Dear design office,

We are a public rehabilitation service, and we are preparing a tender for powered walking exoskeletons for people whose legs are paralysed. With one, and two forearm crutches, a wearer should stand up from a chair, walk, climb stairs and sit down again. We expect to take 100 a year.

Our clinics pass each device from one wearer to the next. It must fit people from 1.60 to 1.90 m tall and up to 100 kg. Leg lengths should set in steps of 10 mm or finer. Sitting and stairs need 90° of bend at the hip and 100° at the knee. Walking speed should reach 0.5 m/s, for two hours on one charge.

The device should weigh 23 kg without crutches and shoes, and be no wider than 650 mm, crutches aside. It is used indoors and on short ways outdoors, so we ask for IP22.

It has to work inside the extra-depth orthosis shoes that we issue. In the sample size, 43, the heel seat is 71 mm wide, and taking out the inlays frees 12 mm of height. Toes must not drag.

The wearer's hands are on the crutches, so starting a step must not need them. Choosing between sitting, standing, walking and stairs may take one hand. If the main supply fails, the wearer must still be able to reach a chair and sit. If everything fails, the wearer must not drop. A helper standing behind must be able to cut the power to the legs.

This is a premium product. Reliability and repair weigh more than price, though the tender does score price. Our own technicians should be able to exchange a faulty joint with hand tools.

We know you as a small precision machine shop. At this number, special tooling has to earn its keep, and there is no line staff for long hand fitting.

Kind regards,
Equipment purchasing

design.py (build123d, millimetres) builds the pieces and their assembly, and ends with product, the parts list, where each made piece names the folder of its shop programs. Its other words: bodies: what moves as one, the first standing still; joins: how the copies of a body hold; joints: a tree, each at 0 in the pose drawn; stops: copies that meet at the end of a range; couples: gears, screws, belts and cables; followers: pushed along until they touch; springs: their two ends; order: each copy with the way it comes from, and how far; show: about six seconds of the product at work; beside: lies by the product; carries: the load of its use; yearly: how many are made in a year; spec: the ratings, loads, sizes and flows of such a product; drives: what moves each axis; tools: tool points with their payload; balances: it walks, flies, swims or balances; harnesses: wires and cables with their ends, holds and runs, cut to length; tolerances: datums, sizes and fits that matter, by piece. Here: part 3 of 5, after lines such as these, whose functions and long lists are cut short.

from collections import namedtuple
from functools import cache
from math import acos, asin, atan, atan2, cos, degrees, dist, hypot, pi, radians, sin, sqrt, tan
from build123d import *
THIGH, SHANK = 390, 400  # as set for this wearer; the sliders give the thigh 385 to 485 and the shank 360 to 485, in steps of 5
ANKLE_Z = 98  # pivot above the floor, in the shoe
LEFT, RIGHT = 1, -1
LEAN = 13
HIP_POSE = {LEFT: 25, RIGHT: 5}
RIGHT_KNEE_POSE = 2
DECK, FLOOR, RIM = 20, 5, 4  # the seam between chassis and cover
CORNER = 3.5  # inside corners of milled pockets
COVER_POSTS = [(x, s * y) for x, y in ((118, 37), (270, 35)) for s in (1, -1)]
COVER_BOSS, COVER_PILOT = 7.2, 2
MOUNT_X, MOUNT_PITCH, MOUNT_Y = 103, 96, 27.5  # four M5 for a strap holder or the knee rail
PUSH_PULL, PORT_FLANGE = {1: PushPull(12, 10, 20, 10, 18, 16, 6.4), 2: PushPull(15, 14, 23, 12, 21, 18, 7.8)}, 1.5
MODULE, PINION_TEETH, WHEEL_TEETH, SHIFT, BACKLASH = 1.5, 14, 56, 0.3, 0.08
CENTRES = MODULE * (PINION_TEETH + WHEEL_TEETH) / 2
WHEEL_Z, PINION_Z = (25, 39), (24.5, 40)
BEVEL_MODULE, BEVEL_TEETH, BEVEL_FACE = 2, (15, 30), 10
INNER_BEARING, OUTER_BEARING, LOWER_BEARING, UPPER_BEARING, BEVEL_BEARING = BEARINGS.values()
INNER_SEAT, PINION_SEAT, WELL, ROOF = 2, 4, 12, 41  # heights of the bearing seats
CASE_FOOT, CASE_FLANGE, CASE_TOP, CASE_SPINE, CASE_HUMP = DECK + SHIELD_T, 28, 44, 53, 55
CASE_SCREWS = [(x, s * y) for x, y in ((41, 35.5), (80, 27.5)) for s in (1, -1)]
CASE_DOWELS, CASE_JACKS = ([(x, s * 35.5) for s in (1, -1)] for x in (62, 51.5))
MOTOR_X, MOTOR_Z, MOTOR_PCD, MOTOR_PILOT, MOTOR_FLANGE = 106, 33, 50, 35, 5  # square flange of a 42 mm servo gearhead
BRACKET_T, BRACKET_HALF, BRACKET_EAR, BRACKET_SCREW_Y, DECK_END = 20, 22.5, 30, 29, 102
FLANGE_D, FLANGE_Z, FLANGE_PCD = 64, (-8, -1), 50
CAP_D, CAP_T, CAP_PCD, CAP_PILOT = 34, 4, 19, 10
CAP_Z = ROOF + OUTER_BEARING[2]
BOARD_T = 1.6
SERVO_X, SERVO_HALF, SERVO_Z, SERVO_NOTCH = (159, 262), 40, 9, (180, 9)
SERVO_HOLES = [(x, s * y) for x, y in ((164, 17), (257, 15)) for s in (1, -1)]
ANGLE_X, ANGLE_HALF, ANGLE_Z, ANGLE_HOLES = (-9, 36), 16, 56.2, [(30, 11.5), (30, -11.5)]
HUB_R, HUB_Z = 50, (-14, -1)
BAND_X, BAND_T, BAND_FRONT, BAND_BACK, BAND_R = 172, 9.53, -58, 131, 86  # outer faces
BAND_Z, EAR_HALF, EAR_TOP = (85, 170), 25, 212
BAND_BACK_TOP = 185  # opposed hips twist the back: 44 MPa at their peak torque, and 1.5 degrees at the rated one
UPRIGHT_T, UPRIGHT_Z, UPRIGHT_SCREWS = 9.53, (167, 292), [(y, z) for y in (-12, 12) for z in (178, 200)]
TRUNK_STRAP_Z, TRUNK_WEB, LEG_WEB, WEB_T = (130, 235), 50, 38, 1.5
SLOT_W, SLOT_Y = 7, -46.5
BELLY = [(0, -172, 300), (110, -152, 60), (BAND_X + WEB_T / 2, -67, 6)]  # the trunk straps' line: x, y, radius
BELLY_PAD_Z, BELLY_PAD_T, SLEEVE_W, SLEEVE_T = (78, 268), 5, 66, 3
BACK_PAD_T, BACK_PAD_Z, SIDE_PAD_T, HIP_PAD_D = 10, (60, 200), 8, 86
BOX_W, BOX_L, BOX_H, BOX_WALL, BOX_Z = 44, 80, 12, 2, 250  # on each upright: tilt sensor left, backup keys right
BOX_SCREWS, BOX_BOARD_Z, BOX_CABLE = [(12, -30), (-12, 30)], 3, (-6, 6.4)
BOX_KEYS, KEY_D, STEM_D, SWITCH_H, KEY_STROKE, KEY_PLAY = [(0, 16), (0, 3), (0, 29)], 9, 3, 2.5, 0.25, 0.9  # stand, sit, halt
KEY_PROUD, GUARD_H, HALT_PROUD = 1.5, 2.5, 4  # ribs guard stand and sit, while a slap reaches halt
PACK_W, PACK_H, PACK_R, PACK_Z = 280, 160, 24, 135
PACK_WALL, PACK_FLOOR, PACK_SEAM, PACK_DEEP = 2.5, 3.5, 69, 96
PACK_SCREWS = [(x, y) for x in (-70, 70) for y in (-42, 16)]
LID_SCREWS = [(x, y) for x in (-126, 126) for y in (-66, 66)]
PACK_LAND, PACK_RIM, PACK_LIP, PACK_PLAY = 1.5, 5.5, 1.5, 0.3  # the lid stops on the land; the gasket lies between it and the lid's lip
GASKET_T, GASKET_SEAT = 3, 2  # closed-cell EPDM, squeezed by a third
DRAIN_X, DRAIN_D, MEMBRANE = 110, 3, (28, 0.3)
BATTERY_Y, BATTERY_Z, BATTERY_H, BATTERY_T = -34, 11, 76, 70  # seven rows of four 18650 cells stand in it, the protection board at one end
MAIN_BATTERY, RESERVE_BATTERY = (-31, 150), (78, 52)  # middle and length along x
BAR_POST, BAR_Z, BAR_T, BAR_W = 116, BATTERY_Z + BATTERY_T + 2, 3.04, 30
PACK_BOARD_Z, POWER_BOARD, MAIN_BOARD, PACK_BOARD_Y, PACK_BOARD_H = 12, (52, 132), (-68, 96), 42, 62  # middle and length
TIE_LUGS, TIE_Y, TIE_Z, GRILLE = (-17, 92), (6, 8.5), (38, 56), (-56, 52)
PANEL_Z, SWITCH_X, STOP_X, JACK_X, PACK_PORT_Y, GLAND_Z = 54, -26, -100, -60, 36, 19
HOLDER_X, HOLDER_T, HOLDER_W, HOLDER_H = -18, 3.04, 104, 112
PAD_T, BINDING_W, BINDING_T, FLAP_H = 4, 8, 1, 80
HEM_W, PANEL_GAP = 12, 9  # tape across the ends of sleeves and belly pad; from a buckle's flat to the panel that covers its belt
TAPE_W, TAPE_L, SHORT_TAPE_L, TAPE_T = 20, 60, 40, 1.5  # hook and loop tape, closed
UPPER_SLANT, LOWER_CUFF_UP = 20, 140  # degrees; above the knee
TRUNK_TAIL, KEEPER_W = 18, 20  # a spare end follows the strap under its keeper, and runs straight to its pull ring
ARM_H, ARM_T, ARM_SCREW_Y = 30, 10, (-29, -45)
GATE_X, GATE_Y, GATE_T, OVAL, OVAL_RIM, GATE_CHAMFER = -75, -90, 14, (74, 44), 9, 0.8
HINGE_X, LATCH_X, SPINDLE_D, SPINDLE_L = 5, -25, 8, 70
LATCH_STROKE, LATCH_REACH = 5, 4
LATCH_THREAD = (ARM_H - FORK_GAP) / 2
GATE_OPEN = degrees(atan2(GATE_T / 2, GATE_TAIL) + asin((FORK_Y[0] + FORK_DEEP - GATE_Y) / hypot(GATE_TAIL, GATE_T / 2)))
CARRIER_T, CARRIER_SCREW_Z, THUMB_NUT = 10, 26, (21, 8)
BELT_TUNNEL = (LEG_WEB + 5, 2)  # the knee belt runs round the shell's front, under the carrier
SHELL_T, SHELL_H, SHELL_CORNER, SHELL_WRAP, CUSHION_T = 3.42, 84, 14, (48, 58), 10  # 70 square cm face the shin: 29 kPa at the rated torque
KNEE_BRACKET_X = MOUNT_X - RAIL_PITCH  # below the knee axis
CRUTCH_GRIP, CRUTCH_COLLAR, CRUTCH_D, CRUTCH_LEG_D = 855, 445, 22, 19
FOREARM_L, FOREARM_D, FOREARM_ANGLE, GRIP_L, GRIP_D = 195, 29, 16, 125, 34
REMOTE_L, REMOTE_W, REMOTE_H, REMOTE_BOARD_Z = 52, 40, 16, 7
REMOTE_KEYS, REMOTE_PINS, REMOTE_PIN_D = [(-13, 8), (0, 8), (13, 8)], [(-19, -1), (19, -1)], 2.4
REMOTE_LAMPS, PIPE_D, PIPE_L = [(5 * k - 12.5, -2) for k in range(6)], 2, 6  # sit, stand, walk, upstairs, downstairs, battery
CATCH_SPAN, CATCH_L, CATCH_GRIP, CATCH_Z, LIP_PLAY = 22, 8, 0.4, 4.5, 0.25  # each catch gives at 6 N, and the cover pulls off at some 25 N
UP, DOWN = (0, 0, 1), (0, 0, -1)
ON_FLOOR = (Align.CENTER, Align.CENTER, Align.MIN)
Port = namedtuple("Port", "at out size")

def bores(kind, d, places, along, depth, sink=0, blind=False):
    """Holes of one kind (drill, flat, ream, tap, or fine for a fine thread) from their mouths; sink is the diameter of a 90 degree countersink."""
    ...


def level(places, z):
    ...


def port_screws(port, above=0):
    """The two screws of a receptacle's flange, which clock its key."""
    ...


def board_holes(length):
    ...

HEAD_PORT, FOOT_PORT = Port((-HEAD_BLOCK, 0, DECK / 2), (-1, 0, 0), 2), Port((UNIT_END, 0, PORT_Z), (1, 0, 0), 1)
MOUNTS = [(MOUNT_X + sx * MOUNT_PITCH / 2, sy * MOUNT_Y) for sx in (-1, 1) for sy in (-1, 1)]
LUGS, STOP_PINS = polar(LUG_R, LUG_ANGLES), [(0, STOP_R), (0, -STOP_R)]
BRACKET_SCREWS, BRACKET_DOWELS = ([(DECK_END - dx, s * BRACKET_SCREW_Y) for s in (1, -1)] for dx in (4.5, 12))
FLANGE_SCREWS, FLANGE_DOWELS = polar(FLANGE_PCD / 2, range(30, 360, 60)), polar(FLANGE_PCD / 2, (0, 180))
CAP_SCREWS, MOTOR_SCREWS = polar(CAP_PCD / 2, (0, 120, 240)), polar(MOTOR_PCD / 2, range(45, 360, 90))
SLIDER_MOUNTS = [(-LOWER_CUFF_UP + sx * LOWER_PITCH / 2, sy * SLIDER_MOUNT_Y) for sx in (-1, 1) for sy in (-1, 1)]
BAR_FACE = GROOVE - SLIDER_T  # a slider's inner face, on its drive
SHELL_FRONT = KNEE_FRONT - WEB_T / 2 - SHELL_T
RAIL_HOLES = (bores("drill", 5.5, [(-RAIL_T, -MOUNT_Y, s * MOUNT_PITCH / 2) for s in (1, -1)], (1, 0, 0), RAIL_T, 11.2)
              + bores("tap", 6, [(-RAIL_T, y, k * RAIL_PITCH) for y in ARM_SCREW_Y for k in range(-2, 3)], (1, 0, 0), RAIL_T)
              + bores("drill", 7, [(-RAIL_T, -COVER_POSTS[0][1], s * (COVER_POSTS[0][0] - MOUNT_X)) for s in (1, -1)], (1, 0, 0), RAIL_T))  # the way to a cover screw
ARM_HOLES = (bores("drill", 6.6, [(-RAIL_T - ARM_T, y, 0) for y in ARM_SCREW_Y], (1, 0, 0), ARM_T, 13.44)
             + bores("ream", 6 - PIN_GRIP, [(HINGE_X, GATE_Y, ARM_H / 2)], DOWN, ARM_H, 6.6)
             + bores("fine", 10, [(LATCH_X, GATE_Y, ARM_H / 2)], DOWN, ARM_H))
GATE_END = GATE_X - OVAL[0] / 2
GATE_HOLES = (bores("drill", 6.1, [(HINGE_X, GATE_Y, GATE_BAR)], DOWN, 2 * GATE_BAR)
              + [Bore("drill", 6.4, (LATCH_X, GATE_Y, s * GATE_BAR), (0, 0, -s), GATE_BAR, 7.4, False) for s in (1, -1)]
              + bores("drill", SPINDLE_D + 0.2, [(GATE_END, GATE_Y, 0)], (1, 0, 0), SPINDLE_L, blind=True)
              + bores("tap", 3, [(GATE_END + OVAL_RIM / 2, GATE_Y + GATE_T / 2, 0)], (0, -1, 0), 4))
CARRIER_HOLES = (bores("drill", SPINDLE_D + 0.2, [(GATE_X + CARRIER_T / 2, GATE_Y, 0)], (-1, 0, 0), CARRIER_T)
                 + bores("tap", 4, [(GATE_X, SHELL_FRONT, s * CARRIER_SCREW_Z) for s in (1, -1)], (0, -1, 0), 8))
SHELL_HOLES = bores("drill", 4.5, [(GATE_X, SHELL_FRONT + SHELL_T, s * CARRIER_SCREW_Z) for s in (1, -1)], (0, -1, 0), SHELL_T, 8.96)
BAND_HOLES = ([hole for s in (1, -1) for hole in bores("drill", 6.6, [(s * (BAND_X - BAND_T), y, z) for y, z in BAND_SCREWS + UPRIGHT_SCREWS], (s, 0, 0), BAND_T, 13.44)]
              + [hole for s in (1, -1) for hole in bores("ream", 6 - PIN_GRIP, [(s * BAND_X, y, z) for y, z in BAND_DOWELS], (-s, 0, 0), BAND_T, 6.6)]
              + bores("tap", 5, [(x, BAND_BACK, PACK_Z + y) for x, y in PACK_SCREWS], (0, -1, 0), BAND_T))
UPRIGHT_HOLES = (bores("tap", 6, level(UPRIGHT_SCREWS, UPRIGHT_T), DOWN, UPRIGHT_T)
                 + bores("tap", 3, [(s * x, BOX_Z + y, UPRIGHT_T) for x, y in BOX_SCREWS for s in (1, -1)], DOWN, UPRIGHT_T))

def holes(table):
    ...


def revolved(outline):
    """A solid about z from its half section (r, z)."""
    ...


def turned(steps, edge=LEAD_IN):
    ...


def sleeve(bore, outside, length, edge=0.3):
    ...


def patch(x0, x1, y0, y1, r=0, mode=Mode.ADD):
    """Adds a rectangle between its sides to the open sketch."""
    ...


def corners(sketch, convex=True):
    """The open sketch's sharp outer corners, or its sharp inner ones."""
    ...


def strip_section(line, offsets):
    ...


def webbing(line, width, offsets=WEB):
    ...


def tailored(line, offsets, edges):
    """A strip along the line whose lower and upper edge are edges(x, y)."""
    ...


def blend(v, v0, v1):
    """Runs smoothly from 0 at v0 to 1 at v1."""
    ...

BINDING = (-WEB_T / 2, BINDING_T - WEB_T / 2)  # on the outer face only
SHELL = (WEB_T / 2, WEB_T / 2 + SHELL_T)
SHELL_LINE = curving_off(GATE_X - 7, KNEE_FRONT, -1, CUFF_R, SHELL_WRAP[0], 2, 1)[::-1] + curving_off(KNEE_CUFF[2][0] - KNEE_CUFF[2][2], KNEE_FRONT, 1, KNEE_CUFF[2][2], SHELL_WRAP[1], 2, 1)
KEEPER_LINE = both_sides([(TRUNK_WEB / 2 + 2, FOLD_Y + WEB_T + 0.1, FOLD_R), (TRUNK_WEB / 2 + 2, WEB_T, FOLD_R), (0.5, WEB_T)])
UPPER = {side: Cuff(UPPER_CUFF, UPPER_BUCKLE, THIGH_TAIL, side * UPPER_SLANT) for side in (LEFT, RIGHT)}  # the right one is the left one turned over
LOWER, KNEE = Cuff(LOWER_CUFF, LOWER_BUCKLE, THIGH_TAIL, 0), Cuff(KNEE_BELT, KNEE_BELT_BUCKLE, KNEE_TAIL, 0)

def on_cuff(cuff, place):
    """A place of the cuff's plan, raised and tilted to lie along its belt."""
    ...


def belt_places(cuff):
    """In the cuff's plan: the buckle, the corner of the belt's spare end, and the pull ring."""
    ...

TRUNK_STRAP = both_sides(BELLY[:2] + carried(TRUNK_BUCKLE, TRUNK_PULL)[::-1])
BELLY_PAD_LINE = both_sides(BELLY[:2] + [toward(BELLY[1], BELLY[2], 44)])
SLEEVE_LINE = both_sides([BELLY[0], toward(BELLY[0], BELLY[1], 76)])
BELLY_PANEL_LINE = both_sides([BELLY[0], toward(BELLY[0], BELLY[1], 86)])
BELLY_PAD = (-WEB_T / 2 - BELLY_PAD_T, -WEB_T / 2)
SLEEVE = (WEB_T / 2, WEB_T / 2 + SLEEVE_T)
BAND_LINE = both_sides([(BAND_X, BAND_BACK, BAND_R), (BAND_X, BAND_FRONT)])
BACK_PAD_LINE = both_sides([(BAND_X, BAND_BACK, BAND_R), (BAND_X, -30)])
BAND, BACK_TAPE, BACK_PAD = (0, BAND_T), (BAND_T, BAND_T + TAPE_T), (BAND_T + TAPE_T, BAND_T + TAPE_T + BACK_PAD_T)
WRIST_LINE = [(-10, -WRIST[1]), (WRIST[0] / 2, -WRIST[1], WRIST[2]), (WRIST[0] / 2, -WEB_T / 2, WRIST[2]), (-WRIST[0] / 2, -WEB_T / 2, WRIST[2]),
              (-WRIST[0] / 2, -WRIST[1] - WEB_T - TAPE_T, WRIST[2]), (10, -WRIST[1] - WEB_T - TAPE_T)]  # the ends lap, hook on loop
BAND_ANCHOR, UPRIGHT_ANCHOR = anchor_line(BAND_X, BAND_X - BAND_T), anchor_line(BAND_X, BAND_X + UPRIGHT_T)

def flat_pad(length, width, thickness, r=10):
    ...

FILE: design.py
def make_pad_carrier():
    with BuildPart() as carrier:
        with BuildSketch(Plane.YZ.offset(GATE_X)) as side:
            patch(SHELL_FRONT - 8, SHELL_FRONT, -CARRIER_SCREW_Z - 5, CARRIER_SCREW_Z + 5, 1)
            patch(GATE_Y, SHELL_FRONT, -9, 9)
            with Locations((GATE_Y, 0)):
                Circle(9)
            fillet(corners(side, False), CORNER)
            patch(SHELL_FRONT - BELT_TUNNEL[1], SHELL_FRONT + 10, -BELT_TUNNEL[0] / 2, BELT_TUNNEL[0] / 2, CORNER, Mode.SUBTRACT)
        extrude(amount=CARRIER_T / 2, both=True)
        add(holes(CARRIER_HOLES), mode=Mode.SUBTRACT)
    return carrier.part


def make_knee_shell():
    with BuildPart() as shell:
        add(webbing(SHELL_LINE, SHELL_H, SHELL))
        fillet([e for e in shell.edges() if abs(e.length - SHELL_T) < 1e-3], SHELL_CORNER)
        add(holes(SHELL_HOLES), mode=Mode.SUBTRACT)
    return shell.part


def make_thumb_nut():
    with BuildPart() as nut:
        add(sleeve(SPINDLE_D, *THUMB_NUT))
        with PolarLocations(THUMB_NUT[0] / 2 + 0.4, 12):
            Cylinder(1.6, THUMB_NUT[1], align=ON_FLOOR, mode=Mode.SUBTRACT)
    return nut.part


def make_latch_body():
    with BuildPart() as latch:
        add(turned([(10, -LATCH_THREAD, 0), (9, 0, 8)], 0.8))
        with BuildSketch():
            RegularPolygon(6, 6, major_radius=False)
        extrude(amount=5)
        Cylinder(3.02, 30, mode=Mode.SUBTRACT)
    return latch.part


def make_latch_bolt():  # two fingers hook behind its mushroom knob
    return turned([(6, -LATCH_THREAD - LATCH_REACH, 8), (10, 8, 17), (21, 17, 22)], 0.8)


# ---- Pelvic frame
def band_blank():
    with BuildPart() as band:
        extrude(strip_section(BAND_LINE, BAND), amount=EAR_TOP, dir=UP)
        with BuildSketch(Plane.YZ) as side:
            patch(BAND_FRONT, BAND_BACK + 20, *BAND_Z, 8)
            patch(-EAR_HALF, EAR_HALF, BAND_Z[0] + 10, EAR_TOP, 8)
            patch(0, BAND_BACK + 20, BAND_Z[0], BAND_BACK_TOP)
            fillet(corners(side, False), 8)
            with Locations((SLOT_Y, TRUNK_STRAP_Z[0])):
                SlotOverall(TRUNK_WEB + 8, SLOT_W, rotation=90, mode=Mode.SUBTRACT)
        extrude(amount=BAND_X + 1, both=True, mode=Mode.INTERSECT)
    return band.part


def make_pelvic_band():
    with BuildPart() as band:
        add(band_blank())
        add(holes(BAND_HOLES), mode=Mode.SUBTRACT)
    return band.part


def make_upright():
    """Drawn flat: x runs backward, y up."""
    with BuildPart() as upright:
        with BuildSketch():
            low = TRUNK_STRAP_Z[1] - 38
            Polygon((-EAR_HALF, UPRIGHT_Z[0]), (EAR_HALF, UPRIGHT_Z[0]), (EAR_HALF, UPRIGHT_Z[1]), (-EAR_HALF, UPRIGHT_Z[1]), (BAND_FRONT, TRUNK_STRAP_Z[1] + 38),
                    (BAND_FRONT, low), (-EAR_HALF, low - 12), align=None)
            fillet(vertices(), 8)
            with Locations((SLOT_Y, TRUNK_STRAP_Z[1])):
                SlotOverall(TRUNK_WEB + 8, SLOT_W, rotation=90, mode=Mode.SUBTRACT)
        extrude(amount=UPRIGHT_T)
        add(holes(UPRIGHT_HOLES), mode=Mode.SUBTRACT)
    return upright.part


def belly_edges(x, y):
    corner = 14 * blend(abs(x), 80, 150)
    return BELLY_PAD_Z[0] + corner, BELLY_PAD_Z[1] - corner


def back_edges(x, y):
    share = blend(abs(x), 165, 80)
    return BAND_Z[0] + (BACK_PAD_Z[0] - BAND_Z[0]) * share, EAR_TOP + (BACK_PAD_Z[1] - EAR_TOP) * share


def make_belly_pad():
    return tailored(BELLY_PAD_LINE, BELLY_PAD, belly_edges)


def make_belly_panel():
    """The lens of cloth between the two sleeves."""
    middle, widest = sum(TRUNK_STRAP_Z) / 2, (TRUNK_STRAP_Z[1] - TRUNK_STRAP_Z[0] - TRUNK_WEB) / 2 - 4

    def edges(x, y):
        half = widest * (1 - 0.85 * blend(abs(x), 20, BELLY[1][0] + 10))
        return middle - half, middle + half
    return tailored(BELLY_PANEL_LINE, BINDING, edges)


def make_belly_hem():
    return flat_pad(HEM_W, TRUNK_STRAP_Z[1] - TRUNK_STRAP_Z[0] - TRUNK_WEB - 8, BINDING_T, 1)


def make_sleeve_hem():
    return flat_pad(HEM_W, SLEEVE_W, BINDING_T, 1)


def make_back_pad():
    return tailored(BACK_PAD_LINE, BACK_PAD, back_edges)


def make_trunk_strap():
    return webbing(TRUNK_STRAP, TRUNK_WEB)


def make_strap_sleeve():
    return webbing(SLEEVE_LINE, SLEEVE_W, SLEEVE)


def make_strap_keeper():
    return webbing(KEEPER_LINE, KEEPER_W)


def make_band_anchor():
    return webbing(BAND_ANCHOR, TRUNK_WEB)


def make_upright_anchor():
    return webbing(UPRIGHT_ANCHOR, TRUNK_WEB)


def hood(length, width, z0, z1, wall, r, edge):
    """A shell that is open below, with rounded corners and top edges."""
    with BuildPart() as shell:
        for inset, mode in ((0, Mode.ADD), (wall, Mode.SUBTRACT)):
            with BuildPart(mode=mode) as block:
                with BuildSketch(Plane.XY.offset(z0)):
                    RectangleRounded(length - 2 * inset, width - 2 * inset, r - inset)
                extrude(amount=z1 - z0 - inset)
                fillet(block.edges().group_by(Axis.Z)[-1], edge - inset)
    return shell.part


def side_box(keys):
    with BuildPart() as box:
        add(hood(BOX_W, BOX_L, 0, BOX_H, BOX_WALL, 8, 4))
        with Locations(*level(BOX_SCREWS, BOX_BOARD_Z + BOARD_T)):
            Cylinder(3.6, BOX_H - BOX_BOARD_Z - BOARD_T - 1, align=ON_FLOOR)
        if keys:
            with BuildSketch(Plane.XY.offset(BOX_H)):
                for s in (1, -1):
                    patch(s * 7, s * 9, keys[1][1] - 7, keys[0][1] + 7, 0.9)
            extrude(amount=GUARD_H)
        add(holes(bores("drill", 3.4, level(BOX_SCREWS, BOX_H), DOWN, BOX_H) + bores("drill", KEY_D + KEY_PLAY, level(keys, BOX_H), DOWN, BOX_WALL)), mode=Mode.SUBTRACT)
        with BuildSketch(Plane.XZ.offset(BOX_L / 2)):  # the grommet's notch
            with Locations((BOX_CABLE[0], 0)):
                SlotCenterToCenter(2 * BOX_CABLE[1], 6, rotation=90)
        extrude(amount=-BOX_WALL - 2, mode=Mode.SUBTRACT)
    return box.part


def make_tilt_box():
    return side_box([])


def make_key_box():
    return side_box(BOX_KEYS)


KEY_ROOM = BOX_H - BOX_WALL - BOX_BOARD_Z - BOARD_T - SWITCH_H  # from a switch's top to the roof over it


def key_cap(proud):
    collar = KEY_ROOM - KEY_PLAY
    with BuildPart() as cap:
        add(turned([(5.5, -1, collar - 1), (KEY_D + 3, collar - 1, collar), (KEY_D, collar, KEY_ROOM + BOX_WALL + proud)], 0.3))
        with Locations((0, 0, -1)):  # the seat of the switch's stem
            Cylinder(STEM_D / 2 + 0.1, 1, align=ON_FLOOR, mode=Mode.SUBTRACT)
    return cap.part


def make_key_cap():
    return key_cap(KEY_PROUD)


def make_halt_cap():
    return key_cap(HALT_PROUD)


def make_key_switch():
    with BuildPart() as switch:
        Box(6, 6, SWITCH_H - 1.35, align=ON_FLOOR)
        with Locations((0, 0, 0.5 - KEY_STROKE)):
            Cylinder(STEM_D / 2 + 0.03, SWITCH_H, align=ON_FLOOR, mode=Mode.SUBTRACT)
    return switch.part


def make_key_switch_stem():
    return turned([(STEM_D, 0.5, SWITCH_H)], 0.1)


def make_grommet():
    """A slide-in grommet: it fills the notch, and its lips stand on both sides of the wall."""
    with BuildPart() as grommet:
        for z, length, half in ((-1, 1, 4.5), (0, BOX_WALL, 3), (BOX_WALL, 1, 4.5)):
            with BuildSketch(Plane.XY.offset(z)):
                Circle(3)
                patch(-half, half, -BOX_CABLE[1], 0)
                Circle(2.05, mode=Mode.SUBTRACT)
            extrude(amount=length)
    return grommet.part


# ---- Waist pack
def pack_wall(side, z):
    """A place on the waist pack's side wall, and the way out."""
    return (-side * PACK_W / 2, PACK_PORT_Y, z), (-side, 0, 0)


def pack_port(side):
    return Port(*pack_wall(side, PANEL_Z), HEAD_PORT.size)


def pack_ring(outer, inner):
    """Adds the band between two insets of the pack's outline to the open sketch."""
    for inset, mode in ((outer, Mode.ADD), (inner, Mode.SUBTRACT)):
        RectangleRounded(PACK_W - 2 * inset, PACK_H - 2 * inset, PACK_R - inset, mode=mode)


def make_pack_gasket():
    with BuildPart() as gasket:
        with BuildSketch():
            pack_ring(PACK_LAND + PACK_PLAY, PACK_RIM)
        extrude(amount=GASKET_T)
    return gasket.part


def make_pack_tray():
    with BuildPart() as tray:
        with BuildSketch():
            RectangleRounded(PACK_W, PACK_H, PACK_R)
        extrude(amount=PACK_SEAM)
        fillet(tray.edges().group_by(Axis.Z)[0], 4)
        with BuildSketch(Plane.XY.offset(PACK_FLOOR)):
            RectangleRounded(PACK_W - 2 * PACK_WALL, PACK_H - 2 * PACK_WALL, PACK_R - PACK_WALL)
            for x, y in LID_SCREWS:  # bosses that run into the corners
                with Locations(Pos(x, y) * Rot(0, 0, degrees(atan2(y / abs(y), x / abs(x)))) * Pos(5, 0)):
                    SlotCenterToCenter(10, 12, mode=Mode.SUBTRACT)
        extrude(amount=PACK_SEAM, mode=Mode.SUBTRACT)
        with BuildSketch(Plane.XY.offset(PACK_SEAM - GASKET_SEAT)) as ledge:
            pack_ring(PACK_LAND, PACK_RIM)
        extrude(amount=-2)
        extrude(ledge.sketch, amount=GASKET_SEAT, mode=Mode.SUBTRACT)
        for x, length in (MAIN_BATTERY, RESERVE_BATTERY):  # a cradle for each battery
            with BuildSketch(Plane.XY.offset(PACK_FLOOR)):
                with Locations((x, BATTERY_Y)):
                    Rectangle(length + 4.6, BATTERY_H + 4.6)
                    Rectangle(length + 0.6, BATTERY_H + 0.6, mode=Mode.SUBTRACT)
            extrude(amount=18)
            with Locations(*[(x, BATTERY_Y + y, PACK_FLOOR) for y in (-26, 4, 26)]):
                Box(length + 2, 4, BATTERY_Z - PACK_FLOOR, align=ON_FLOOR)
        posts = [(s * BAR_POST, BATTERY_Y) for s in (1, -1)]
        with Locations(*level(posts, PACK_FLOOR)):
            Cylinder(6, BAR_Z - PACK_FLOOR, align=ON_FLOOR)
        with BuildSketch(Plane.XY.offset(PACK_FLOOR)):
            for s in (1, -1):
                patch(s * BAR_POST, s * (PACK_W / 2 - 1), BATTERY_Y - 1.5, BATTERY_Y + 1.5)
        extrude(amount=PACK_SEAM - 10)
        stands = [(x + dx, PACK_BOARD_Y + dy) for x, length in (POWER_BOARD, MAIN_BOARD) for dx, dy in board_holes(length)]
        with Locations(*level(stands, PACK_FLOOR)):
            Cylinder(4, PACK_BOARD_Z - PACK_FLOOR, align=ON_FLOOR)
        with BuildSketch(Plane.XZ.offset(-TIE_Y[1])):  # lugs with bridges for cable ties
            for x in TIE_LUGS:
                patch(x - 7, x + 7, PACK_FLOOR - 2, TIE_Z[1] + 8, 2)
                with Locations(*[(x, z + s * 3.5) for z in TIE_Z for s in (1, -1)]):
                    Rectangle(6, 3, mode=Mode.SUBTRACT)
        extrude(amount=TIE_Y[1] - TIE_Y[0])
        table = (bores("flat", 5, level(LID_SCREWS, PACK_SEAM) + level(posts, BAR_Z), DOWN, 11) + bores("flat", 4, level(stands, PACK_BOARD_Z), DOWN, 6)
                 + bores("drill", 5.5, level(PACK_SCREWS, 0), UP, PACK_FLOOR)
                 + bores("drill", DRAIN_D, [(s * DRAIN_X, -PACK_H / 2, PACK_FLOOR + 2) for s in (1, -1)], (0, 1, 0), PACK_WALL))
        for x, d in ((SWITCH_X, 16.2), (STOP_X, 16.2), (JACK_X, 8.2)):
            table += bores("drill", d, [(x, PACK_H / 2, PANEL_Z)], (0, -1, 0), PACK_WALL)
        for s in (1, -1):
            port, inward = pack_port(s), (s, 0, 0)
            with Locations(*[Plane(at, z_dir=inward) for at in port_screws(port)]):
                Cylinder(3.8, 7, align=ON_FLOOR)
            table += (bores("drill", 12.2, [pack_wall(s, GLAND_Z)[0]], inward, PACK_WALL) + bores("drill", PUSH_PULL[port.size].body + 0.2, [port.at], inward, PACK_WALL)
                      + bores("flat", 4, port_screws(port), inward, 5.5))
        add(holes(table), mode=Mode.SUBTRACT)
    return tray.part


def make_pack_lid():
    with BuildPart() as lid:
        add(hood(PACK_W, PACK_H, PACK_SEAM, PACK_DEEP, PACK_WALL, PACK_R, 12))
        with BuildSketch(Plane.XY.offset(PACK_SEAM)):  # the flange that presses the gasket
            pack_ring(1, PACK_RIM + PACK_PLAY + PACK_LIP)
        extrude(amount=2)
        with BuildSketch(Plane.XY.offset(PACK_SEAM)):  # the lip that locates it in the tray
            pack_ring(PACK_RIM + PACK_PLAY, PACK_RIM + PACK_PLAY + PACK_LIP)
            with Locations(*LID_SCREWS):
                Circle(7.5, mode=Mode.SUBTRACT)
        extrude(amount=-GASKET_SEAT - 2)
        with BuildPart():  # wells for its screws
            with Locations(*level(LID_SCREWS, PACK_SEAM)):
                Cylinder(6, PACK_DEEP - PACK_SEAM, align=ON_FLOOR)
            with BuildPart(mode=Mode.INTERSECT) as within:
                add(flat_pad(PACK_W - 2, PACK_H - 2, PACK_DEEP - 1, PACK_R - 1))
                fillet(within.edges().group_by(Axis.Z)[-1], 11)
        add(holes(bores("drill", 4.5, level(LID_SCREWS, PACK_SEAM), UP, 8) + bores("flat", 8, level(LID_SCREWS, PACK_SEAM + 8), UP, 20)), mode=Mode.SUBTRACT)
        with BuildSketch(Plane.XY.offset(PACK_DEEP)):  # sound holes over the buzzer, shut from inside by the membrane
            with Locations(GRILLE):
                Circle(1.25)
                for ring in (1, 2):
                    with PolarLocations(4.5 * ring, 6 * ring):
                        Circle(1.25)
        extrude(amount=-PACK_WALL, mode=Mode.SUBTRACT)
    return lid.part


def battery(length):
    with BuildPart() as pack:
        Box(length, BATTERY_H, BATTERY_T, align=ON_FLOOR)
        fillet(pack.edges().filter_by(Axis.X), 8)
    return pack.part


def make_battery_bar():
    with BuildPart() as bar:
        with BuildSketch():
            RectangleRounded(2 * BAR_POST + 16, BAR_W, 8)
            with GridLocations(2 * BAR_POST, 0, 2, 1):
                Circle(2.25, mode=Mode.SUBTRACT)
        extrude(amount=BAR_T)
    return bar.part


def make_battery_cushion():
    return flat_pad(2 * BAR_POST - 28, BAR_W - 2, 3, 4)  # squeezed to 2


def make_main_switch():
    with BuildPart() as switch:
        add(turned([(14, -26, -15), (16, -15, 0), (18, 0, 2), (12, 2, 3)]))
        with Locations((-4, 0, -29), (4, 0, -29)):
            Box(0.5, 2.8, 6)
    return switch.part


def make_stop_button():
    with BuildPart() as button:
        add(turned([(15, -28, -12), (16, -12, 0), (21, 0, 4), (17, 4, 11), (32, 11, 20, 3)], 1))
        with Locations((0, 0, -31)):
            with GridLocations(3.6, 0, 4, 1):
                Box(0.5, 2.8, 6)
    return button.part


def make_charging_socket():
    with BuildPart() as jack:
        add(turned([(6.5, -13, -8), (8, -8, 1), (10, 1, 3)], 0.3))
        with Locations((0, 0, -6)):
            add(sleeve(2, 5.6, 9, 0), mode=Mode.SUBTRACT)
    return jack.part


def make_charging_cap():
    """It grips the socket's collar; its tether ends in the washer that seals the collar to the wall."""
    with BuildPart() as cap:
        add([sleeve(8, 13, 1, 0), revolved([(5, 1.3), (6.5, 1.3), (6.5, 5), (0, 5), (0, 3), (5, 3)])])
        with BuildSketch(Plane.XZ.shift_origin((0, 0, 2.5))):
            SlotOverall(24, 5)
            SlotOverall(22, 3, mode=Mode.SUBTRACT)
            patch(-15, 5.5, -3, 3, mode=Mode.SUBTRACT)
        extrude(amount=2, both=True)
    return cap.part


def make_cable_gland():
    with BuildPart() as gland:
        add(turned([(12, -8, 6), (15, 6, 16), (11, 16, 19)], 1))
        with BuildSketch():
            RegularPolygon(7.5, 6, major_radius=False)
        extrude(amount=4)
        Cylinder(2.1, 50, mode=Mode.SUBTRACT)
    return gland.part


def panel_nut(d, across):
    with BuildPart() as nut:
        with BuildSketch():
            RegularPolygon(across / 2, 6, major_radius=False)
            Circle(d / 2, mode=Mode.SUBTRACT)
        extrude(amount=3)
    return nut.part


# ---- Push-pull connectors
def receptacle(size):
    body, length, pitch, *_ = PUSH_PULL[size]
    r = body / 2 - 1.5
    with BuildPart() as socket:
        add(turned([(body - 0.1, -length, 1)], 0.3))
        with BuildSketch():
            RectangleRounded(pitch + 7, body + 2, 5)
            with GridLocations(pitch, 0, 2, 1):
                Circle(1.6, mode=Mode.SUBTRACT)
        extrude(amount=PORT_FLANGE)
        add(revolved([(0, -6.5), (r, -6.5), (r, -4), (r + 0.5, -4), (r + 0.5, -2), (r, -2), (r, PORT_FLANGE), (0, PORT_FLANGE)]), mode=Mode.SUBTRACT)
    return socket.part


def elbow_plug(size):
    body, _, _, axis, barrel, *_ = PUSH_PULL[size]
    r = body / 2 - 1.52
    with BuildPart() as plug:
        with Locations((0, 0, axis)):
            Sphere(body / 2 + 0.5, rotation=(0, 0, 180))
        add(revolved([(0, -6.4), (r, -6.4), (r, -3.8), (r + 0.37, -2.4), (r + 0.37, -2.05), (r, -2.05), (r, PORT_FLANGE), (r + 1, PORT_FLANGE), (r + 1, axis), (0, axis)]))
        with Locations(Plane((0, 0, axis), z_dir=(1, 0, 0))):
            add(turned([(body - 2, 1, barrel / 2), (body, barrel / 2, barrel)]))
    return plug.part


def plug_boot(size):
    body, *_, boot, cable = PUSH_PULL[size]
    return revolved([(cable / 2, 0), (body / 2 - 0.5, 0), (cable / 2 + 0.9, boot), (cable / 2, boot)])


# ---- Wrist remote
def catches(length, play):
    """The barbs on the base's lip, with a lead-in of 30 degrees and a return of 45."""
    high = CATCH_GRIP + LIP_PLAY
    root, top = REMOTE_W / 2 - BOX_WALL - LIP_PLAY, CATCH_Z + 0.3 + 2 * play
    with BuildPart() as barbs:
        with BuildSketch(Plane.YZ):
            Polygon((root, CATCH_Z - high), (root + high + play, CATCH_Z + play), (root + high + play, top), (root, top + (high + play) / tan(radians(30))), align=None)
        extrude(amount=length / 2, both=True)
        mirror(about=Plane.XZ)
    return barbs.part


def make_remote_base():
    with BuildPart() as base:
        add(flat_pad(REMOTE_L, REMOTE_W, BOX_WALL, 8))
        with BuildSketch(Plane.XY.offset(BOX_WALL)):  # a lip for the cover
            RectangleRounded(REMOTE_L - 4.5, REMOTE_W - 4.5, 5.75)
            RectangleRounded(REMOTE_L - 7, REMOTE_W - 7, 4.5, mode=Mode.SUBTRACT)
        extrude(amount=4)
        with Locations((0, 0, BOX_WALL)):  # a slot under each catch lets the lip spring
            Box(CATCH_SPAN, REMOTE_W, 1, align=ON_FLOOR, mode=Mode.SUBTRACT)
        add(catches(CATCH_L, 0))
        with Locations(*REMOTE_PINS):  # the board's posts
            Cylinder(2.8, REMOTE_BOARD_Z, align=ON_FLOOR)
            add(turned([(REMOTE_PIN_D - 0.3, BOX_WALL, REMOTE_BOARD_Z + BOARD_T + 1)]))
    return base.part


def make_remote_cover():
    top = REMOTE_BOARD_Z + BOARD_T
    with BuildPart() as cover:
        add(hood(REMOTE_L, REMOTE_W, BOX_WALL, REMOTE_H, BOX_WALL, 8, 4))
        add(catches(CATCH_L + 2, 0.15), mode=Mode.SUBTRACT)
        with Locations((REMOTE_L / 2, 0, BOX_WALL)):  # a notch for a fingernail
            Box(2.4, 12, 3, mode=Mode.SUBTRACT)
        add(holes(bores("drill", PIPE_D + 0.1, level(REMOTE_LAMPS, REMOTE_H), DOWN, BOX_WALL)), mode=Mode.SUBTRACT)
        with Locations(*level(REMOTE_PINS, top)):  # they hold the board down
            Cylinder(2.8, REMOTE_H - top - 1, align=ON_FLOOR)
        add(holes(bores("flat", REMOTE_PIN_D + 0.6, level(REMOTE_PINS, top), UP, 2) + bores("drill", KEY_D + KEY_PLAY, level(REMOTE_KEYS, REMOTE_H), DOWN, BOX_WALL)), mode=Mode.SUBTRACT)
    return cover.part


def make_wrist_strap():
    return webbing(WRIST_LINE, 25)


# ---- Forearm crutch: z runs up its shaft from the middle of the foot's ball, the grip points to -y
TIP_R = 20
FOREARM = Pos(0, 0, CRUTCH_GRIP) * Rot(-FOREARM_ANGLE, 0, 0)
GRIP = Pos(0, 0, CRUTCH_GRIP) * Rot(84, 0, 0)


def make_crutch_foot():
    with BuildPart() as foot:
        with BuildSketch(Plane.XZ):
            with BuildLine():
                RadiusArc((0, -TIP_R), (TIP_R, 0), -TIP_R)
                Polyline((TIP_R, 0), (14, 18), (13, 40), (CRUTCH_LEG_D / 2, 40), (CRUTCH_LEG_D / 2, 0), (0, 0), (0, -TIP_R))
            make_face()
        revolve(axis=Axis.Z)
    return foot.part


def make_crutch_leg():
    return sleeve(CRUTCH_LEG_D - 3, CRUTCH_LEG_D, CRUTCH_COLLAR + 60, 0)


def make_crutch_tube():
    with BuildPart() as tube:
        add(turned([(CRUTCH_D + 3, CRUTCH_COLLAR - 150, CRUTCH_COLLAR - 130), (CRUTCH_D, CRUTCH_COLLAR - 130, CRUTCH_COLLAR - 7),
                    (CRUTCH_D + 6, CRUTCH_COLLAR - 7, CRUTCH_COLLAR + 7), (CRUTCH_D, CRUTCH_COLLAR + 7, CRUTCH_GRIP - 30)], 1))
        with Locations((0, -CRUTCH_D / 2 - 3, CRUTCH_COLLAR)):  # the height clip
            Box(10, 8, 10)
        Cylinder(CRUTCH_LEG_D / 2, CRUTCH_GRIP, align=ON_FLOOR, mode=Mode.SUBTRACT)
    return tube.part


def make_crutch_handle():
    with BuildPart() as handle:
        add(revolved([(0, CRUTCH_GRIP - 95), (13.5, CRUTCH_GRIP - 95), (17, CRUTCH_GRIP - 30), (17, CRUTCH_GRIP + 8), (0, CRUTCH_GRIP + 8)]))
        with Locations(FOREARM):
            add(turned([(FOREARM_D, -8, 90), (CRUTCH_D, 90, FOREARM_L - 60), (27, FOREARM_L - 60, FOREARM_L)], 2))
            with Locations((0, 13, 76)):  # the knob that sets the cuff's height
                Sphere(9)
        with Locations(GRIP):
            add(revolved([(0, 0), (14, 0), (14, 25), (GRIP_D / 2, 65), (15, GRIP_L - 18), (20, GRIP_L - 8), (20, GRIP_L - 3), (17, GRIP_L), (12, GRIP_L), (12, GRIP_L - 2), (0, GRIP_L - 2)]))
        Cylinder(CRUTCH_D / 2, CRUTCH_GRIP - 30, align=ON_FLOOR, mode=Mode.SUBTRACT)
    return handle.part


def make_crutch_cuff():
    with BuildPart() as cuff:
        with BuildSketch():
            with Locations((0, -52)):
                Circle(50)
                Circle(46, mode=Mode.SUBTRACT)
        extrude(amount=38)
        with BuildSketch(Plane.XZ.offset(70)):  # open in front, with round ends
            patch(-32, 32, 0, 38)
            with Locations((-32, 19), (32, 19)):
                Circle(19.5, mode=Mode.SUBTRACT)
        extrude(amount=40, mode=Mode.SUBTRACT)
        with BuildSketch():
            patch(-14, 14, -5, 13, 4)
        extrude(amount=24)
    return cuff.part


def make_crutch_reflector():
    return revolved([(0, 0), (12, 0), (12, 2), (8, 3.2), (0, 3.6)])


# ---- Standard parts
HEADS = {"ISO4762": {3: (5.5, 3, 2.5), 4: (7, 4, 3)}, "ISO7380": {3: (5.7, 1.65, 2), 4: (7.6, 2.2, 2.5), 5: (9.5, 2.75, 3), 6: (10.5, 3.3, 4), 8: (14, 4.4, 5)},
         "ISO10642": {3: (6.72, 1.86, 2), 4: (8.96, 2.48, 2.5), 5: (11.2, 3.1, 3), 6: (13.44, 3.72, 4)},
         "ISO4026": {3: (3, 2, 1.5), 5: (5, 4, 2.5), 14: (14, 8, 6)}}  # diameter, height, key


@cache
def screw(standard, d, length):
    across, high, key = HEADS[standard][d]
    r, tip = d / 2, min(0.12 * d, 0.6)
    top = high if standard in ("ISO4762", "ISO7380") else 0
    head = {"ISO4762": [(r, 0), (across / 2, 0), (across / 2, 0.9 * high), (0.45 * across, high)], "ISO7380": [(r, 0), (across / 2, 0), (across / 2, 0.15 * high)],
            "ISO10642": [(r, -high), (across / 2, 0)], "ISO4026": [(r, 0)]}[standard]
    with BuildPart() as part:
        with BuildSketch(Plane.XZ):
            with BuildLine():
                rim = (0.22 * across, high) if standard == "ISO7380" else head[-1]
                Polyline(rim, (0, top), (0, -length), (r - tip, -length), (r, tip - length), *head)
                if standard == "ISO7380":
                    RadiusArc(head[-1], rim, -0.55 * across)
            make_face()
        revolve(axis=Axis.Z)
        with BuildSketch(Plane.XY.offset(top)):
            RegularPolygon(key / 2, 6, major_radius=False)
        extrude(amount=-0.58 * high, mode=Mode.SUBTRACT)
    return part.part


def dowel(d, length):
    return turned([(d, 0, length)], min(0.1 * d, 0.5))


# ---- Putting it together: each copy gets its place, its body, its joins and its step. Screws in metal go in with medium thread locker.
PLACES, BODIES = {}, {"pelvis": []}
JOINS, JOINTS, COUPLES, DRIVES, STOPS, FOLLOWERS, SPRINGS = [], [], [], [], [], [], []
SIDE_NAME = {LEFT: "left", RIGHT: "right"}
SCREW_KINDS = {"Cap screw": "ISO4762", "Button screw": "ISO7380", "Countersunk screw": "ISO10642", "Set screw": "ISO4026"}
BACK = Rot(180, 0, 0)


def put(piece, body, place):
    PLACES.setdefault(piece, []).append(place)
    name = f"{piece}-{len(PLACES[piece])}"
    BODIES.setdefault(body, []).append(name)
    return name


def put_all(piece, body, frame, points, out=UP):
    return [put(piece, body, frame * Plane(at, z_dir=out).location) for at in points]


def point(frame, at):
    return [round(v, 4) for v in (frame * Pos(at)).position]


def direction(frame, way):
    return [round(v, 7) for v in ((frame * Pos(way)).position - frame.position).normalized()]


def step(copies, frame, way, travel):
    return {"put": copies if isinstance(copies, list) else [copies], "from": direction(frame, way), "travel": travel}


def fasten(piece, body, frame, points, out=UP, travel=40):
    """Places like screws, pins or nuts, and gives their step."""
    return step(put_all(piece, body, frame, points, out), frame, out, travel)


def threaded_in(copy):
    return {"put": [copy], "in_place": "threaded"}


def join(kind, host, copies):
    JOINS.extend([copy, host, kind] for copy in copies)


def hinge(name, on, moves, frame, axis, **more):
    JOINTS.append({"name": name, "type": "hinge", "on": on, "moves": moves, "at": point(frame, (0, 0, 0)), "axis": axis, **more})


def leg_drop(hip, knee):
    return THIGH * cos(radians(LEAN - hip)) + SHANK * cos(radians(LEAN - hip + knee))


HIP_Z = ANKLE_Z + leg_drop(HIP_POSE[RIGHT], RIGHT_KNEE_POSE)
KNEE_POSE = {RIGHT: RIGHT_KNEE_POSE,
             LEFT: degrees(acos((HIP_Z - ANKLE_Z - THIGH * cos(radians(LEAN - HIP_POSE[LEFT]))) / SHANK)) + HIP_POSE[LEFT] - LEAN}
ANKLE_POSE = {side: LEAN - HIP_POSE[side] + KNEE_POSE[side] for side in SIDE_NAME}
PELVIS = Pos(0, 0, HIP_Z) * Rot(LEAN, 0, 0)
PACK = PELVIS * Plane((0, BAND_BACK, PACK_Z), (-1, 0, 0), (0, 1, 0)).location


def motor_frame(frame):
    """On the gearhead's face: z points along its shaft, y outward."""
    return frame * Plane((MOTOR_X, 0, MOTOR_Z), (0, -1, 0), (-1, 0, 0)).location


def mount_receptacle(body, frame, port):
    place = frame * Plane(port.at, Vector(port.out).cross(Vector(UP)), port.out).location
    return [step(put(f"Receptacle {port.size}", body, place), place, UP, 20), fasten("Button screw M3x6", body, frame, port_screws(port, PORT_FLANGE), port.out, 15)]

def drive_unit(name, parent, link, hub, swing, chassis_piece, ports):
    """A drive: its output shaft stands with the parent link's hub, all else swings about it."""
    frame, pinion_body, motor_body = hub * Rot(0, 0, swing), f"{name} pinion", f"{name} motor"
    spun = swing * WHEEL_TEETH / PINION_TEETH + 180 / PINION_TEETH
    lay, motor = frame * Pos(CENTRES, 0, 0) * Rot(0, 0, spun), motor_frame(frame)
    rotor = motor * Rot(0, 0, -90 + 180 / BEVEL_TEETH[0] - spun * BEVEL_TEETH[1] / BEVEL_TEETH[0])
    chassis, case, cover = put(chassis_piece, link, frame), put("Gear case", link, frame), put("Drive cover", link, frame)
    shaft, wheel, cap = put("Output shaft", parent, hub), put("Output wheel", parent, hub), put("Shaft cap", parent, hub * Pos(0, 0, CAP_Z))
    pinion, bevel_wheel = put("Pinion shaft", pinion_body, lay), put("Bevel wheel", pinion_body, lay * Pos(0, 0, MOTOR_Z))
    gear_motor, motor_shaft = put("Gear motor", link, motor), put("Gear motor shaft", motor_body, rotor)
    bevel_pinion = put("Bevel pinion", motor_body, rotor * Pos(0, 0, MOTOR_X - CENTRES))
    key = put("Motor key", motor_body, rotor * Plane((3.5, 0, 13), UP, (1, 0, 0)).location)

    def bearing(kind, place, body):
        return [put(f"Bearing {kind} outer ring", link, place), put(f"Bearing {kind} inner ring", body, place)]

    inner, outer = bearing("6907", frame * Pos(0, 0, INNER_SEAT), parent), bearing("16006", frame * Pos(0, 0, ROOF), parent)
    lower, upper = bearing("6001", frame * Pos(CENTRES, 0, PINION_SEAT), pinion_body), bearing("6201", frame * Pos(CENTRES, 0, ROOF), pinion_body)
    bracket, overhung = put("Motor bracket", link, motor), bearing("3904", motor * Pos(0, 0, BRACKET_T - BEVEL_BEARING[2]), motor_body)
    stop_pins = put_all("Stop pin", link, frame, level(STOP_PINS, FLANGE_Z[0] + 2))
    dowels = put_all("Case dowel", link, frame, level(CASE_DOWELS + BRACKET_DOWELS, DECK - 6))
    flange_dowels = put_all("Flange dowel", parent, hub, level(FLANGE_DOWELS, HUB_Z[0] + 0.5))
    inserts = put_all("Insert M3", link, frame, level(COVER_POSTS, DECK - COVER_PILOT), DOWN)
    magnet = put("Sensor magnet", parent, hub * Pos(0, 0, CAP_Z + CAP_T - 3))
    join("press", chassis, stop_pins + dowels + inner[:1])
    join("press", case, [outer[0], upper[0]])
    join("press", pinion, lower[1:])
    join("press", bevel_pinion, overhung[1:])
    join("glue", bracket, overhung[:1])  # retaining compound; the teeth's thrust bears on the seat's shoulder
    join("press", shaft, flange_dowels)
    join("press", cover, inserts)  # knurled, and set with heat
    join("glue", cap, [magnet])
    servo, angle = put("Servo board", link, frame * Pos(0, 0, SERVO_Z)), put("Angle board", link, frame * Pos(0, 0, ANGLE_Z))
    sockets = [mount_receptacle(link, frame, port) for port in ports]
    first = fasten("Button screw M3x6", link, frame, level(SERVO_HOLES, SERVO_Z + BOARD_T))
    last = fasten("Button screw M3x6", link, frame, level(ANGLE_HOLES, ANGLE_Z + BOARD_T))
    steps = [
        {"put": [chassis]},
        step(stop_pins, frame, DOWN, 15), step(dowels, frame, UP, 15), step(inner, frame, UP, 25),
        *[each for socket in sockets for each in socket], step(servo, frame, UP, 20), first,
        step(shaft, frame, DOWN, 60), step(flange_dowels, frame, DOWN, 15),
        step(put("Long spacer", parent, hub * Pos(0, 0, INNER_SEAT + INNER_BEARING[2])), frame, UP, 45),
        {"group": pinion_body, "steps": [{"put": [pinion]}, step(bevel_wheel, frame, DOWN, 25), step(lower, frame, DOWN, 12)]},
        step(f"@{pinion_body}", frame, UP, 50),
        step(put("Grease shield", link, frame * Pos(0, 0, DECK)), frame, UP, 35),
        step(wheel, frame, UP, 30), step(put("Short spacer", parent, hub * Pos(0, 0, WHEEL_Z[1])), frame, UP, 15),
        {"group": f"{name} motor", "steps": [
            {"put": [gear_motor, motor_shaft]}, step(key, rotor, (1, 0, 0), 25), step(bracket, motor, UP, 30),
            fasten("Cap screw M3x12", link, motor, level(MOTOR_SCREWS, -MOTOR_FLANGE), DOWN, 150),
            {"group": f"{name} bevel pinion", "steps": [
                {"put": [bevel_pinion]}, step(put("Bevel shim", motor_body, motor * Pos(0, 0, BRACKET_T)), motor, DOWN, 18), step(overhung, motor, DOWN, 18)]},
            step(f"@{name} bevel pinion", rotor, UP, 30)]},
        step(f"@{name} motor", frame, UP, 50),
        fasten("Cap screw M4x20", link, frame, level(BRACKET_SCREWS, BRACKET_EAR)),
        {"group": f"{name} gear case", "steps": [{"put": [case]}, step(outer, frame, DOWN, 35), step(upper, frame, DOWN, 35)]},
        step(f"@{name} gear case", frame, UP, 45),
        fasten("Cap screw M4x16", link, frame, level(CASE_SCREWS, CASE_FLANGE)),
        fasten("Cap screw M3x30", link, frame, level(LUGS, CASE_TOP)),
        step(cap, frame, UP, 15), fasten("Countersunk screw M4x12", parent, hub, level(CAP_SCREWS, CAP_Z + CAP_T)),
        step(magnet, frame, UP, 10), step(angle, frame, UP, 10), last,
        {"group": f"{name} cover", "steps": [{"put": [cover]}, step(inserts, frame, DOWN, 10)]},
        step(f"@{name} cover", frame, UP, 50),
        fasten("Countersunk screw M3x25", link, frame, level(COVER_POSTS, 0), DOWN)]
    hinge(pinion_body, link, pinion_body, lay * Pos(0, 0, MOTOR_Z), direction(frame, UP))
    hinge(motor_body, link, motor_body, motor, direction(motor, UP))
    COUPLES.append({"follows": motor_body, "drive": pinion_body, "ratio": -BEVEL_TEETH[1] / BEVEL_TEETH[0], "between": [bevel_pinion, bevel_wheel]})
    # 0.22 N m and 7500 rpm through 320 to 1 at 89%: 63 N m and 141 degrees a second at 8 A; 125 N m for seconds at the 16 A limit, which is 16.5 N m at the gearhead.
    # The motor's heat, some 10 W in walking, leaves through its bracket and the chassis.
    DRIVES.append({"joint": name, "by": [gear_motor, motor_shaft], "rated": 63, "peak": 125, "speed": 141, "brake": False})
    return {"name": name, "frame": frame, "group": {"group": name, "steps": steps}, "gears": [pinion, wheel], "pin": stop_pins[0], "motor": gear_motor, "chassis": chassis,
            "servo": servo, "angle": angle, "sockets": [socket[0]["put"][0] for socket in sockets], "ports": ports, "case": case, "boarded": first["put"][0], "wired": last["put"][0]}


def driven_joint(unit, parent, link, axis, limits, pose, hub_piece):
    name = unit["name"]
    hinge(name, parent, link, unit["frame"], [axis, 0, 0], range=[round(limit - pose, 2) for limit in limits])
    outward = direction(unit["frame"], UP)[0]
    COUPLES.insert(0, {"follows": f"{name} pinion", "drive": name, "ratio": round(axis * outward) * WHEEL_TEETH / PINION_TEETH, "between": unit["gears"]})
    STOPS.extend({"joint": name, "at": round(limit - pose, 2), "between": [unit["pin"], hub_piece]} for limit in limits)


def buckle(width, body, frame):  # its halves part to let the wearer in, and the webbing slides while the plug is tilted up
    halves = [put(f"Buckle {width} {half}", body, frame) for half in ("socket", "plug")]
    return halves, step(halves, frame, (0, 1, 0), 15)


def belted(body, limb, pads, cuff, pieces):
    """The belt that carries a cuff's load, in one length or two, with its buckle and ring. It is sewn to the pads' outer half only, so that their ends slide over each other."""
    frame, _, ring_frame = [limb * on_cuff(cuff, place) for place in belt_places(cuff)]
    halves, first = buckle(LEG_WEB, body, frame)
    straps, ring = [put(piece, body, limb) for piece in pieces], put(f"Pull ring {LEG_WEB}", body, ring_frame)
    JOINS.extend([pad, strap, "sew"] for pad, strap in zip(pads, straps))
    JOINS.extend([[halves[0], straps[-1], "sew"], [ring, straps[0], "sew"]])
    if len(straps) == 1:
        join("linked", halves[1], straps)
    return [first, step(ring, ring_frame, (0, 1, 0), 15), *map(threaded_in, straps)]


def taped_pad(piece, body, place, host, tape="Pad tape"):
    """A pad that peels off for washing: the hook half of each tape is stuck on the host, the loop half on the pad."""
    tapes, pad = put_all(tape, body, place, [(0, s * 17, 0) for s in (1, -1)]), put(piece, body, place * Pos(0, 0, TAPE_T))
    join("glue", host, tapes)
    join("glue", pad, tapes)
    return [step(tapes, place, UP, 10), step(pad, place, UP, 12)]


def limb_frame(unit_frame, x):
    """For cuffs and the knee bracket, x below a drive's axis; on the right leg they lie turned over."""
    rear = round(direction(unit_frame, UP)[0])
    return unit_frame * Plane((x, 0, 0), UP, (-rear, 0, 0)).location


def cuff_mounting(name, body, frame, mounts, seat_z, spacer, screw_piece):
    ahead = direction(limb_frame(frame, 0), (0, -1, 0))
    return [fasten(spacer, body, frame, level(mounts, seat_z), DOWN, 30), {"put": [f"@{name}"], "path": [[-3 * v for v in direction(frame, UP)], [300 * v for v in ahead]]},
            fasten(screw_piece, body, frame, level(mounts, HOLDER_X - HOLDER_T), DOWN)]


def upper_cuff(side, body, frame):
    """A padded cuff, threaded through its holder."""
    name, limb, face = SIDE_NAME[side], limb_frame(frame, MOUNT_X), frame * Pos(MOUNT_X, 0, HOLDER_X - HOLDER_T)
    holder = put("Strap holder", body, face)
    pad, *bindings = [put(f"{name.title()} {piece}", body, limb) for piece in ("upper cuff", "top binding", "bottom binding")]
    closing = belted(body, limb, [pad], UPPER[side], [f"{name.title()} upper belt"])
    join("sew", pad, bindings)
    panel = put(f"{name.title()} cuff panel", body, limb)
    join("sew", panel, closing[-1]["put"])
    join("linked", holder, closing[-1]["put"])  # the belt runs through both slots, and its buckle closes the ring
    return [{"group": f"{name} upper cuff", "steps": [{"put": [holder]}, threaded_in(pad), *map(threaded_in, bindings), *closing, threaded_in(panel)]},
            *cuff_mounting(f"{name} upper cuff", body, frame, MOUNTS, 0, "Holder spacer long", "Button screw M5x30"), *taped_pad("Thigh pad", body, face * BACK, holder)]


def lower_cuff(side, body, frame):
    """A wrap and a flap, each on a belt of its own whose eye, bar-tacked shut, is captive on one side bar of the holder."""
    name, limb, face = f"{SIDE_NAME[side]} lower cuff", limb_frame(frame, THIGH - LOWER_CUFF_UP), frame * Pos(THIGH - LOWER_CUFF_UP, 0, HOLDER_X - HOLDER_T)
    holder = put("Lower holder", body, face)
    wrap, flap, *bindings = [put(piece, body, limb) for piece in ("Lower cuff", "Lower flap", "Lower binding A", "Lower binding B")]
    hems = put_all("Flap binding", body, limb, [(0, 0, s * (FLAP_H - BINDING_W) / 2) for s in (1, -1)])
    closing = belted(body, limb, [wrap, flap], LOWER, ["Lower belt", "Lower anchor"])
    join("sew", wrap, bindings)
    join("sew", flap, hems)
    panel = put("Flap panel", body, limb)
    join("sew", panel, closing[-1]["put"])
    return [{"group": name, "steps": [{"put": [holder]}, *map(threaded_in, (wrap, flap, *bindings, *hems)), *closing, threaded_in(panel)]},
            *cuff_mounting(name, body, frame, [(THIGH + x, y) for x, y in SLIDER_MOUNTS], BAR_FACE, "Holder spacer short", "Button screw M5x20"),
            *taped_pad("Lower pad", body, face * BACK, holder, "Short pad tape")]


def raised(side):
    return {f"{SIDE_NAME[side]} hip": 70 - HIP_POSE[side], f"{SIDE_NAME[side]} knee": round(60 - KNEE_POSE[side])}


def knee_bracket(name, body, frame, side, chassis):
    """Rail, arm, swinging gate and the pad that it holds against the shin."""
    rail_frame, limb = limb_frame(frame, MOUNT_X), limb_frame(frame, KNEE_BRACKET_X)
    inward, ahead, below = (-1, 0, 0), (0, -1, 0), (0, 0, -side)
    rail, arm = put("Knee rail", body, rail_frame), put("Knee arm", body, limb)
    gate, carrier, shell, pad, cushion, *bindings = [put(piece, name, limb) for piece in ("Knee gate", "Pad carrier", "Knee shell", "Knee pad", "Knee cushion", "Knee binding A", "Knee binding B")]
    tapes = put_all("Shell tape", name, limb, [(0, 0, s * (LEG_WEB + TAPE_W + 1) / 2) for s in (1, -1)])
    nuts = [put_all("Thumb nut", name, limb, [(GATE_X + s * CARRIER_T / 2, GATE_Y, 0)], (s, 0, 0))[0] for s in (1, -1)]
    pin = put("Hinge pin", body, limb * Pos(HINGE_X, GATE_Y, -ARM_H / 2))
    latch, latch_frame = f"{name} latch", limb * Plane((LATCH_X, GATE_Y, -side * ARM_H / 2), z_dir=below).location
    barrel, bolt = put("Latch body", body, latch_frame), put("Latch bolt", latch, latch_frame)
    lock = fasten("Set screw M3x3", name, limb, [GATE_HOLES[-1].at], (0, 1, 0), 8)
    blanks = fasten("Set screw M5x6", body, rail_frame, [(0, MOUNT_Y, s * MOUNT_PITCH / 2) for s in (1, -1)], inward, 10)
    join("glue", chassis, blanks["put"])  # with thread sealant they shut the two mounting holes that the rail leaves free
    join("press", arm, [pin])
    join("glue", gate, lock["put"])  # thread locker
    facings = [put(f"Shell facing {half}", name, limb) for half in "AB"]
    join("glue", shell, tapes + facings)
    join("sew", pad, [*tapes, *bindings])
    join("glue", pad, [cushion])
    JOINTS.append({"name": latch, "type": "slide", "on": body, "moves": latch, "at": point(latch_frame, (0, 0, 0)), "axis": direction(latch_frame, UP),
                   "range": [0, LATCH_STROKE], "holds_by": [barrel, bolt]})  # its own spring keeps it in
    hinge(name, body, name, limb * Pos(HINGE_X, GATE_Y, 0), direction(limb, UP), range=[0, round(GATE_OPEN, 1)], holds_by=[bolt, gate], after={latch: LATCH_STROKE, **raised(side)})
    STOPS.extend({"joint": name, "at": angle, "between": [gate, arm]} for angle in (0, round(GATE_OPEN, 1)))
    return [blanks, step(rail, limb, inward, 15), fasten("Countersunk screw M5x20", body, rail_frame, [h.at for h in RAIL_HOLES[:2]], inward),
            step(arm, limb, inward, 15), fasten("Countersunk screw M6x20", body, limb, [h.at for h in ARM_HOLES[:2]], inward),
            {"group": name, "steps": [
                {"put": [gate]}, step(carrier, limb, (0, 1, 0), 25), step(nuts, limb, ahead, 25),
                fasten("Spindle", name, limb, [(GATE_END, GATE_Y, 0)], inward, 75), lock,
                step(shell, limb, (0, 1, 0), 15), fasten("Countersunk screw M4x10", name, limb, [h.at for h in SHELL_HOLES], (0, 1, 0), 15),
                step(tapes, limb, (0, 1, 0), 30), *map(threaded_in, (*facings, pad, *bindings)), step(cushion, limb, UP, 105), *belted(name, limb, [pad], KNEE, ["Knee belt"])]},
            {"put": [f"@{name}"], "path": [[12 * v for v in direction(limb, ahead)], [20 * v for v in direction(limb, inward)], [235 * v for v in direction(limb, ahead)]]},
            step(pin, limb, (0, 0, side), 35), step([barrel, bolt], latch_frame, UP, 30)]
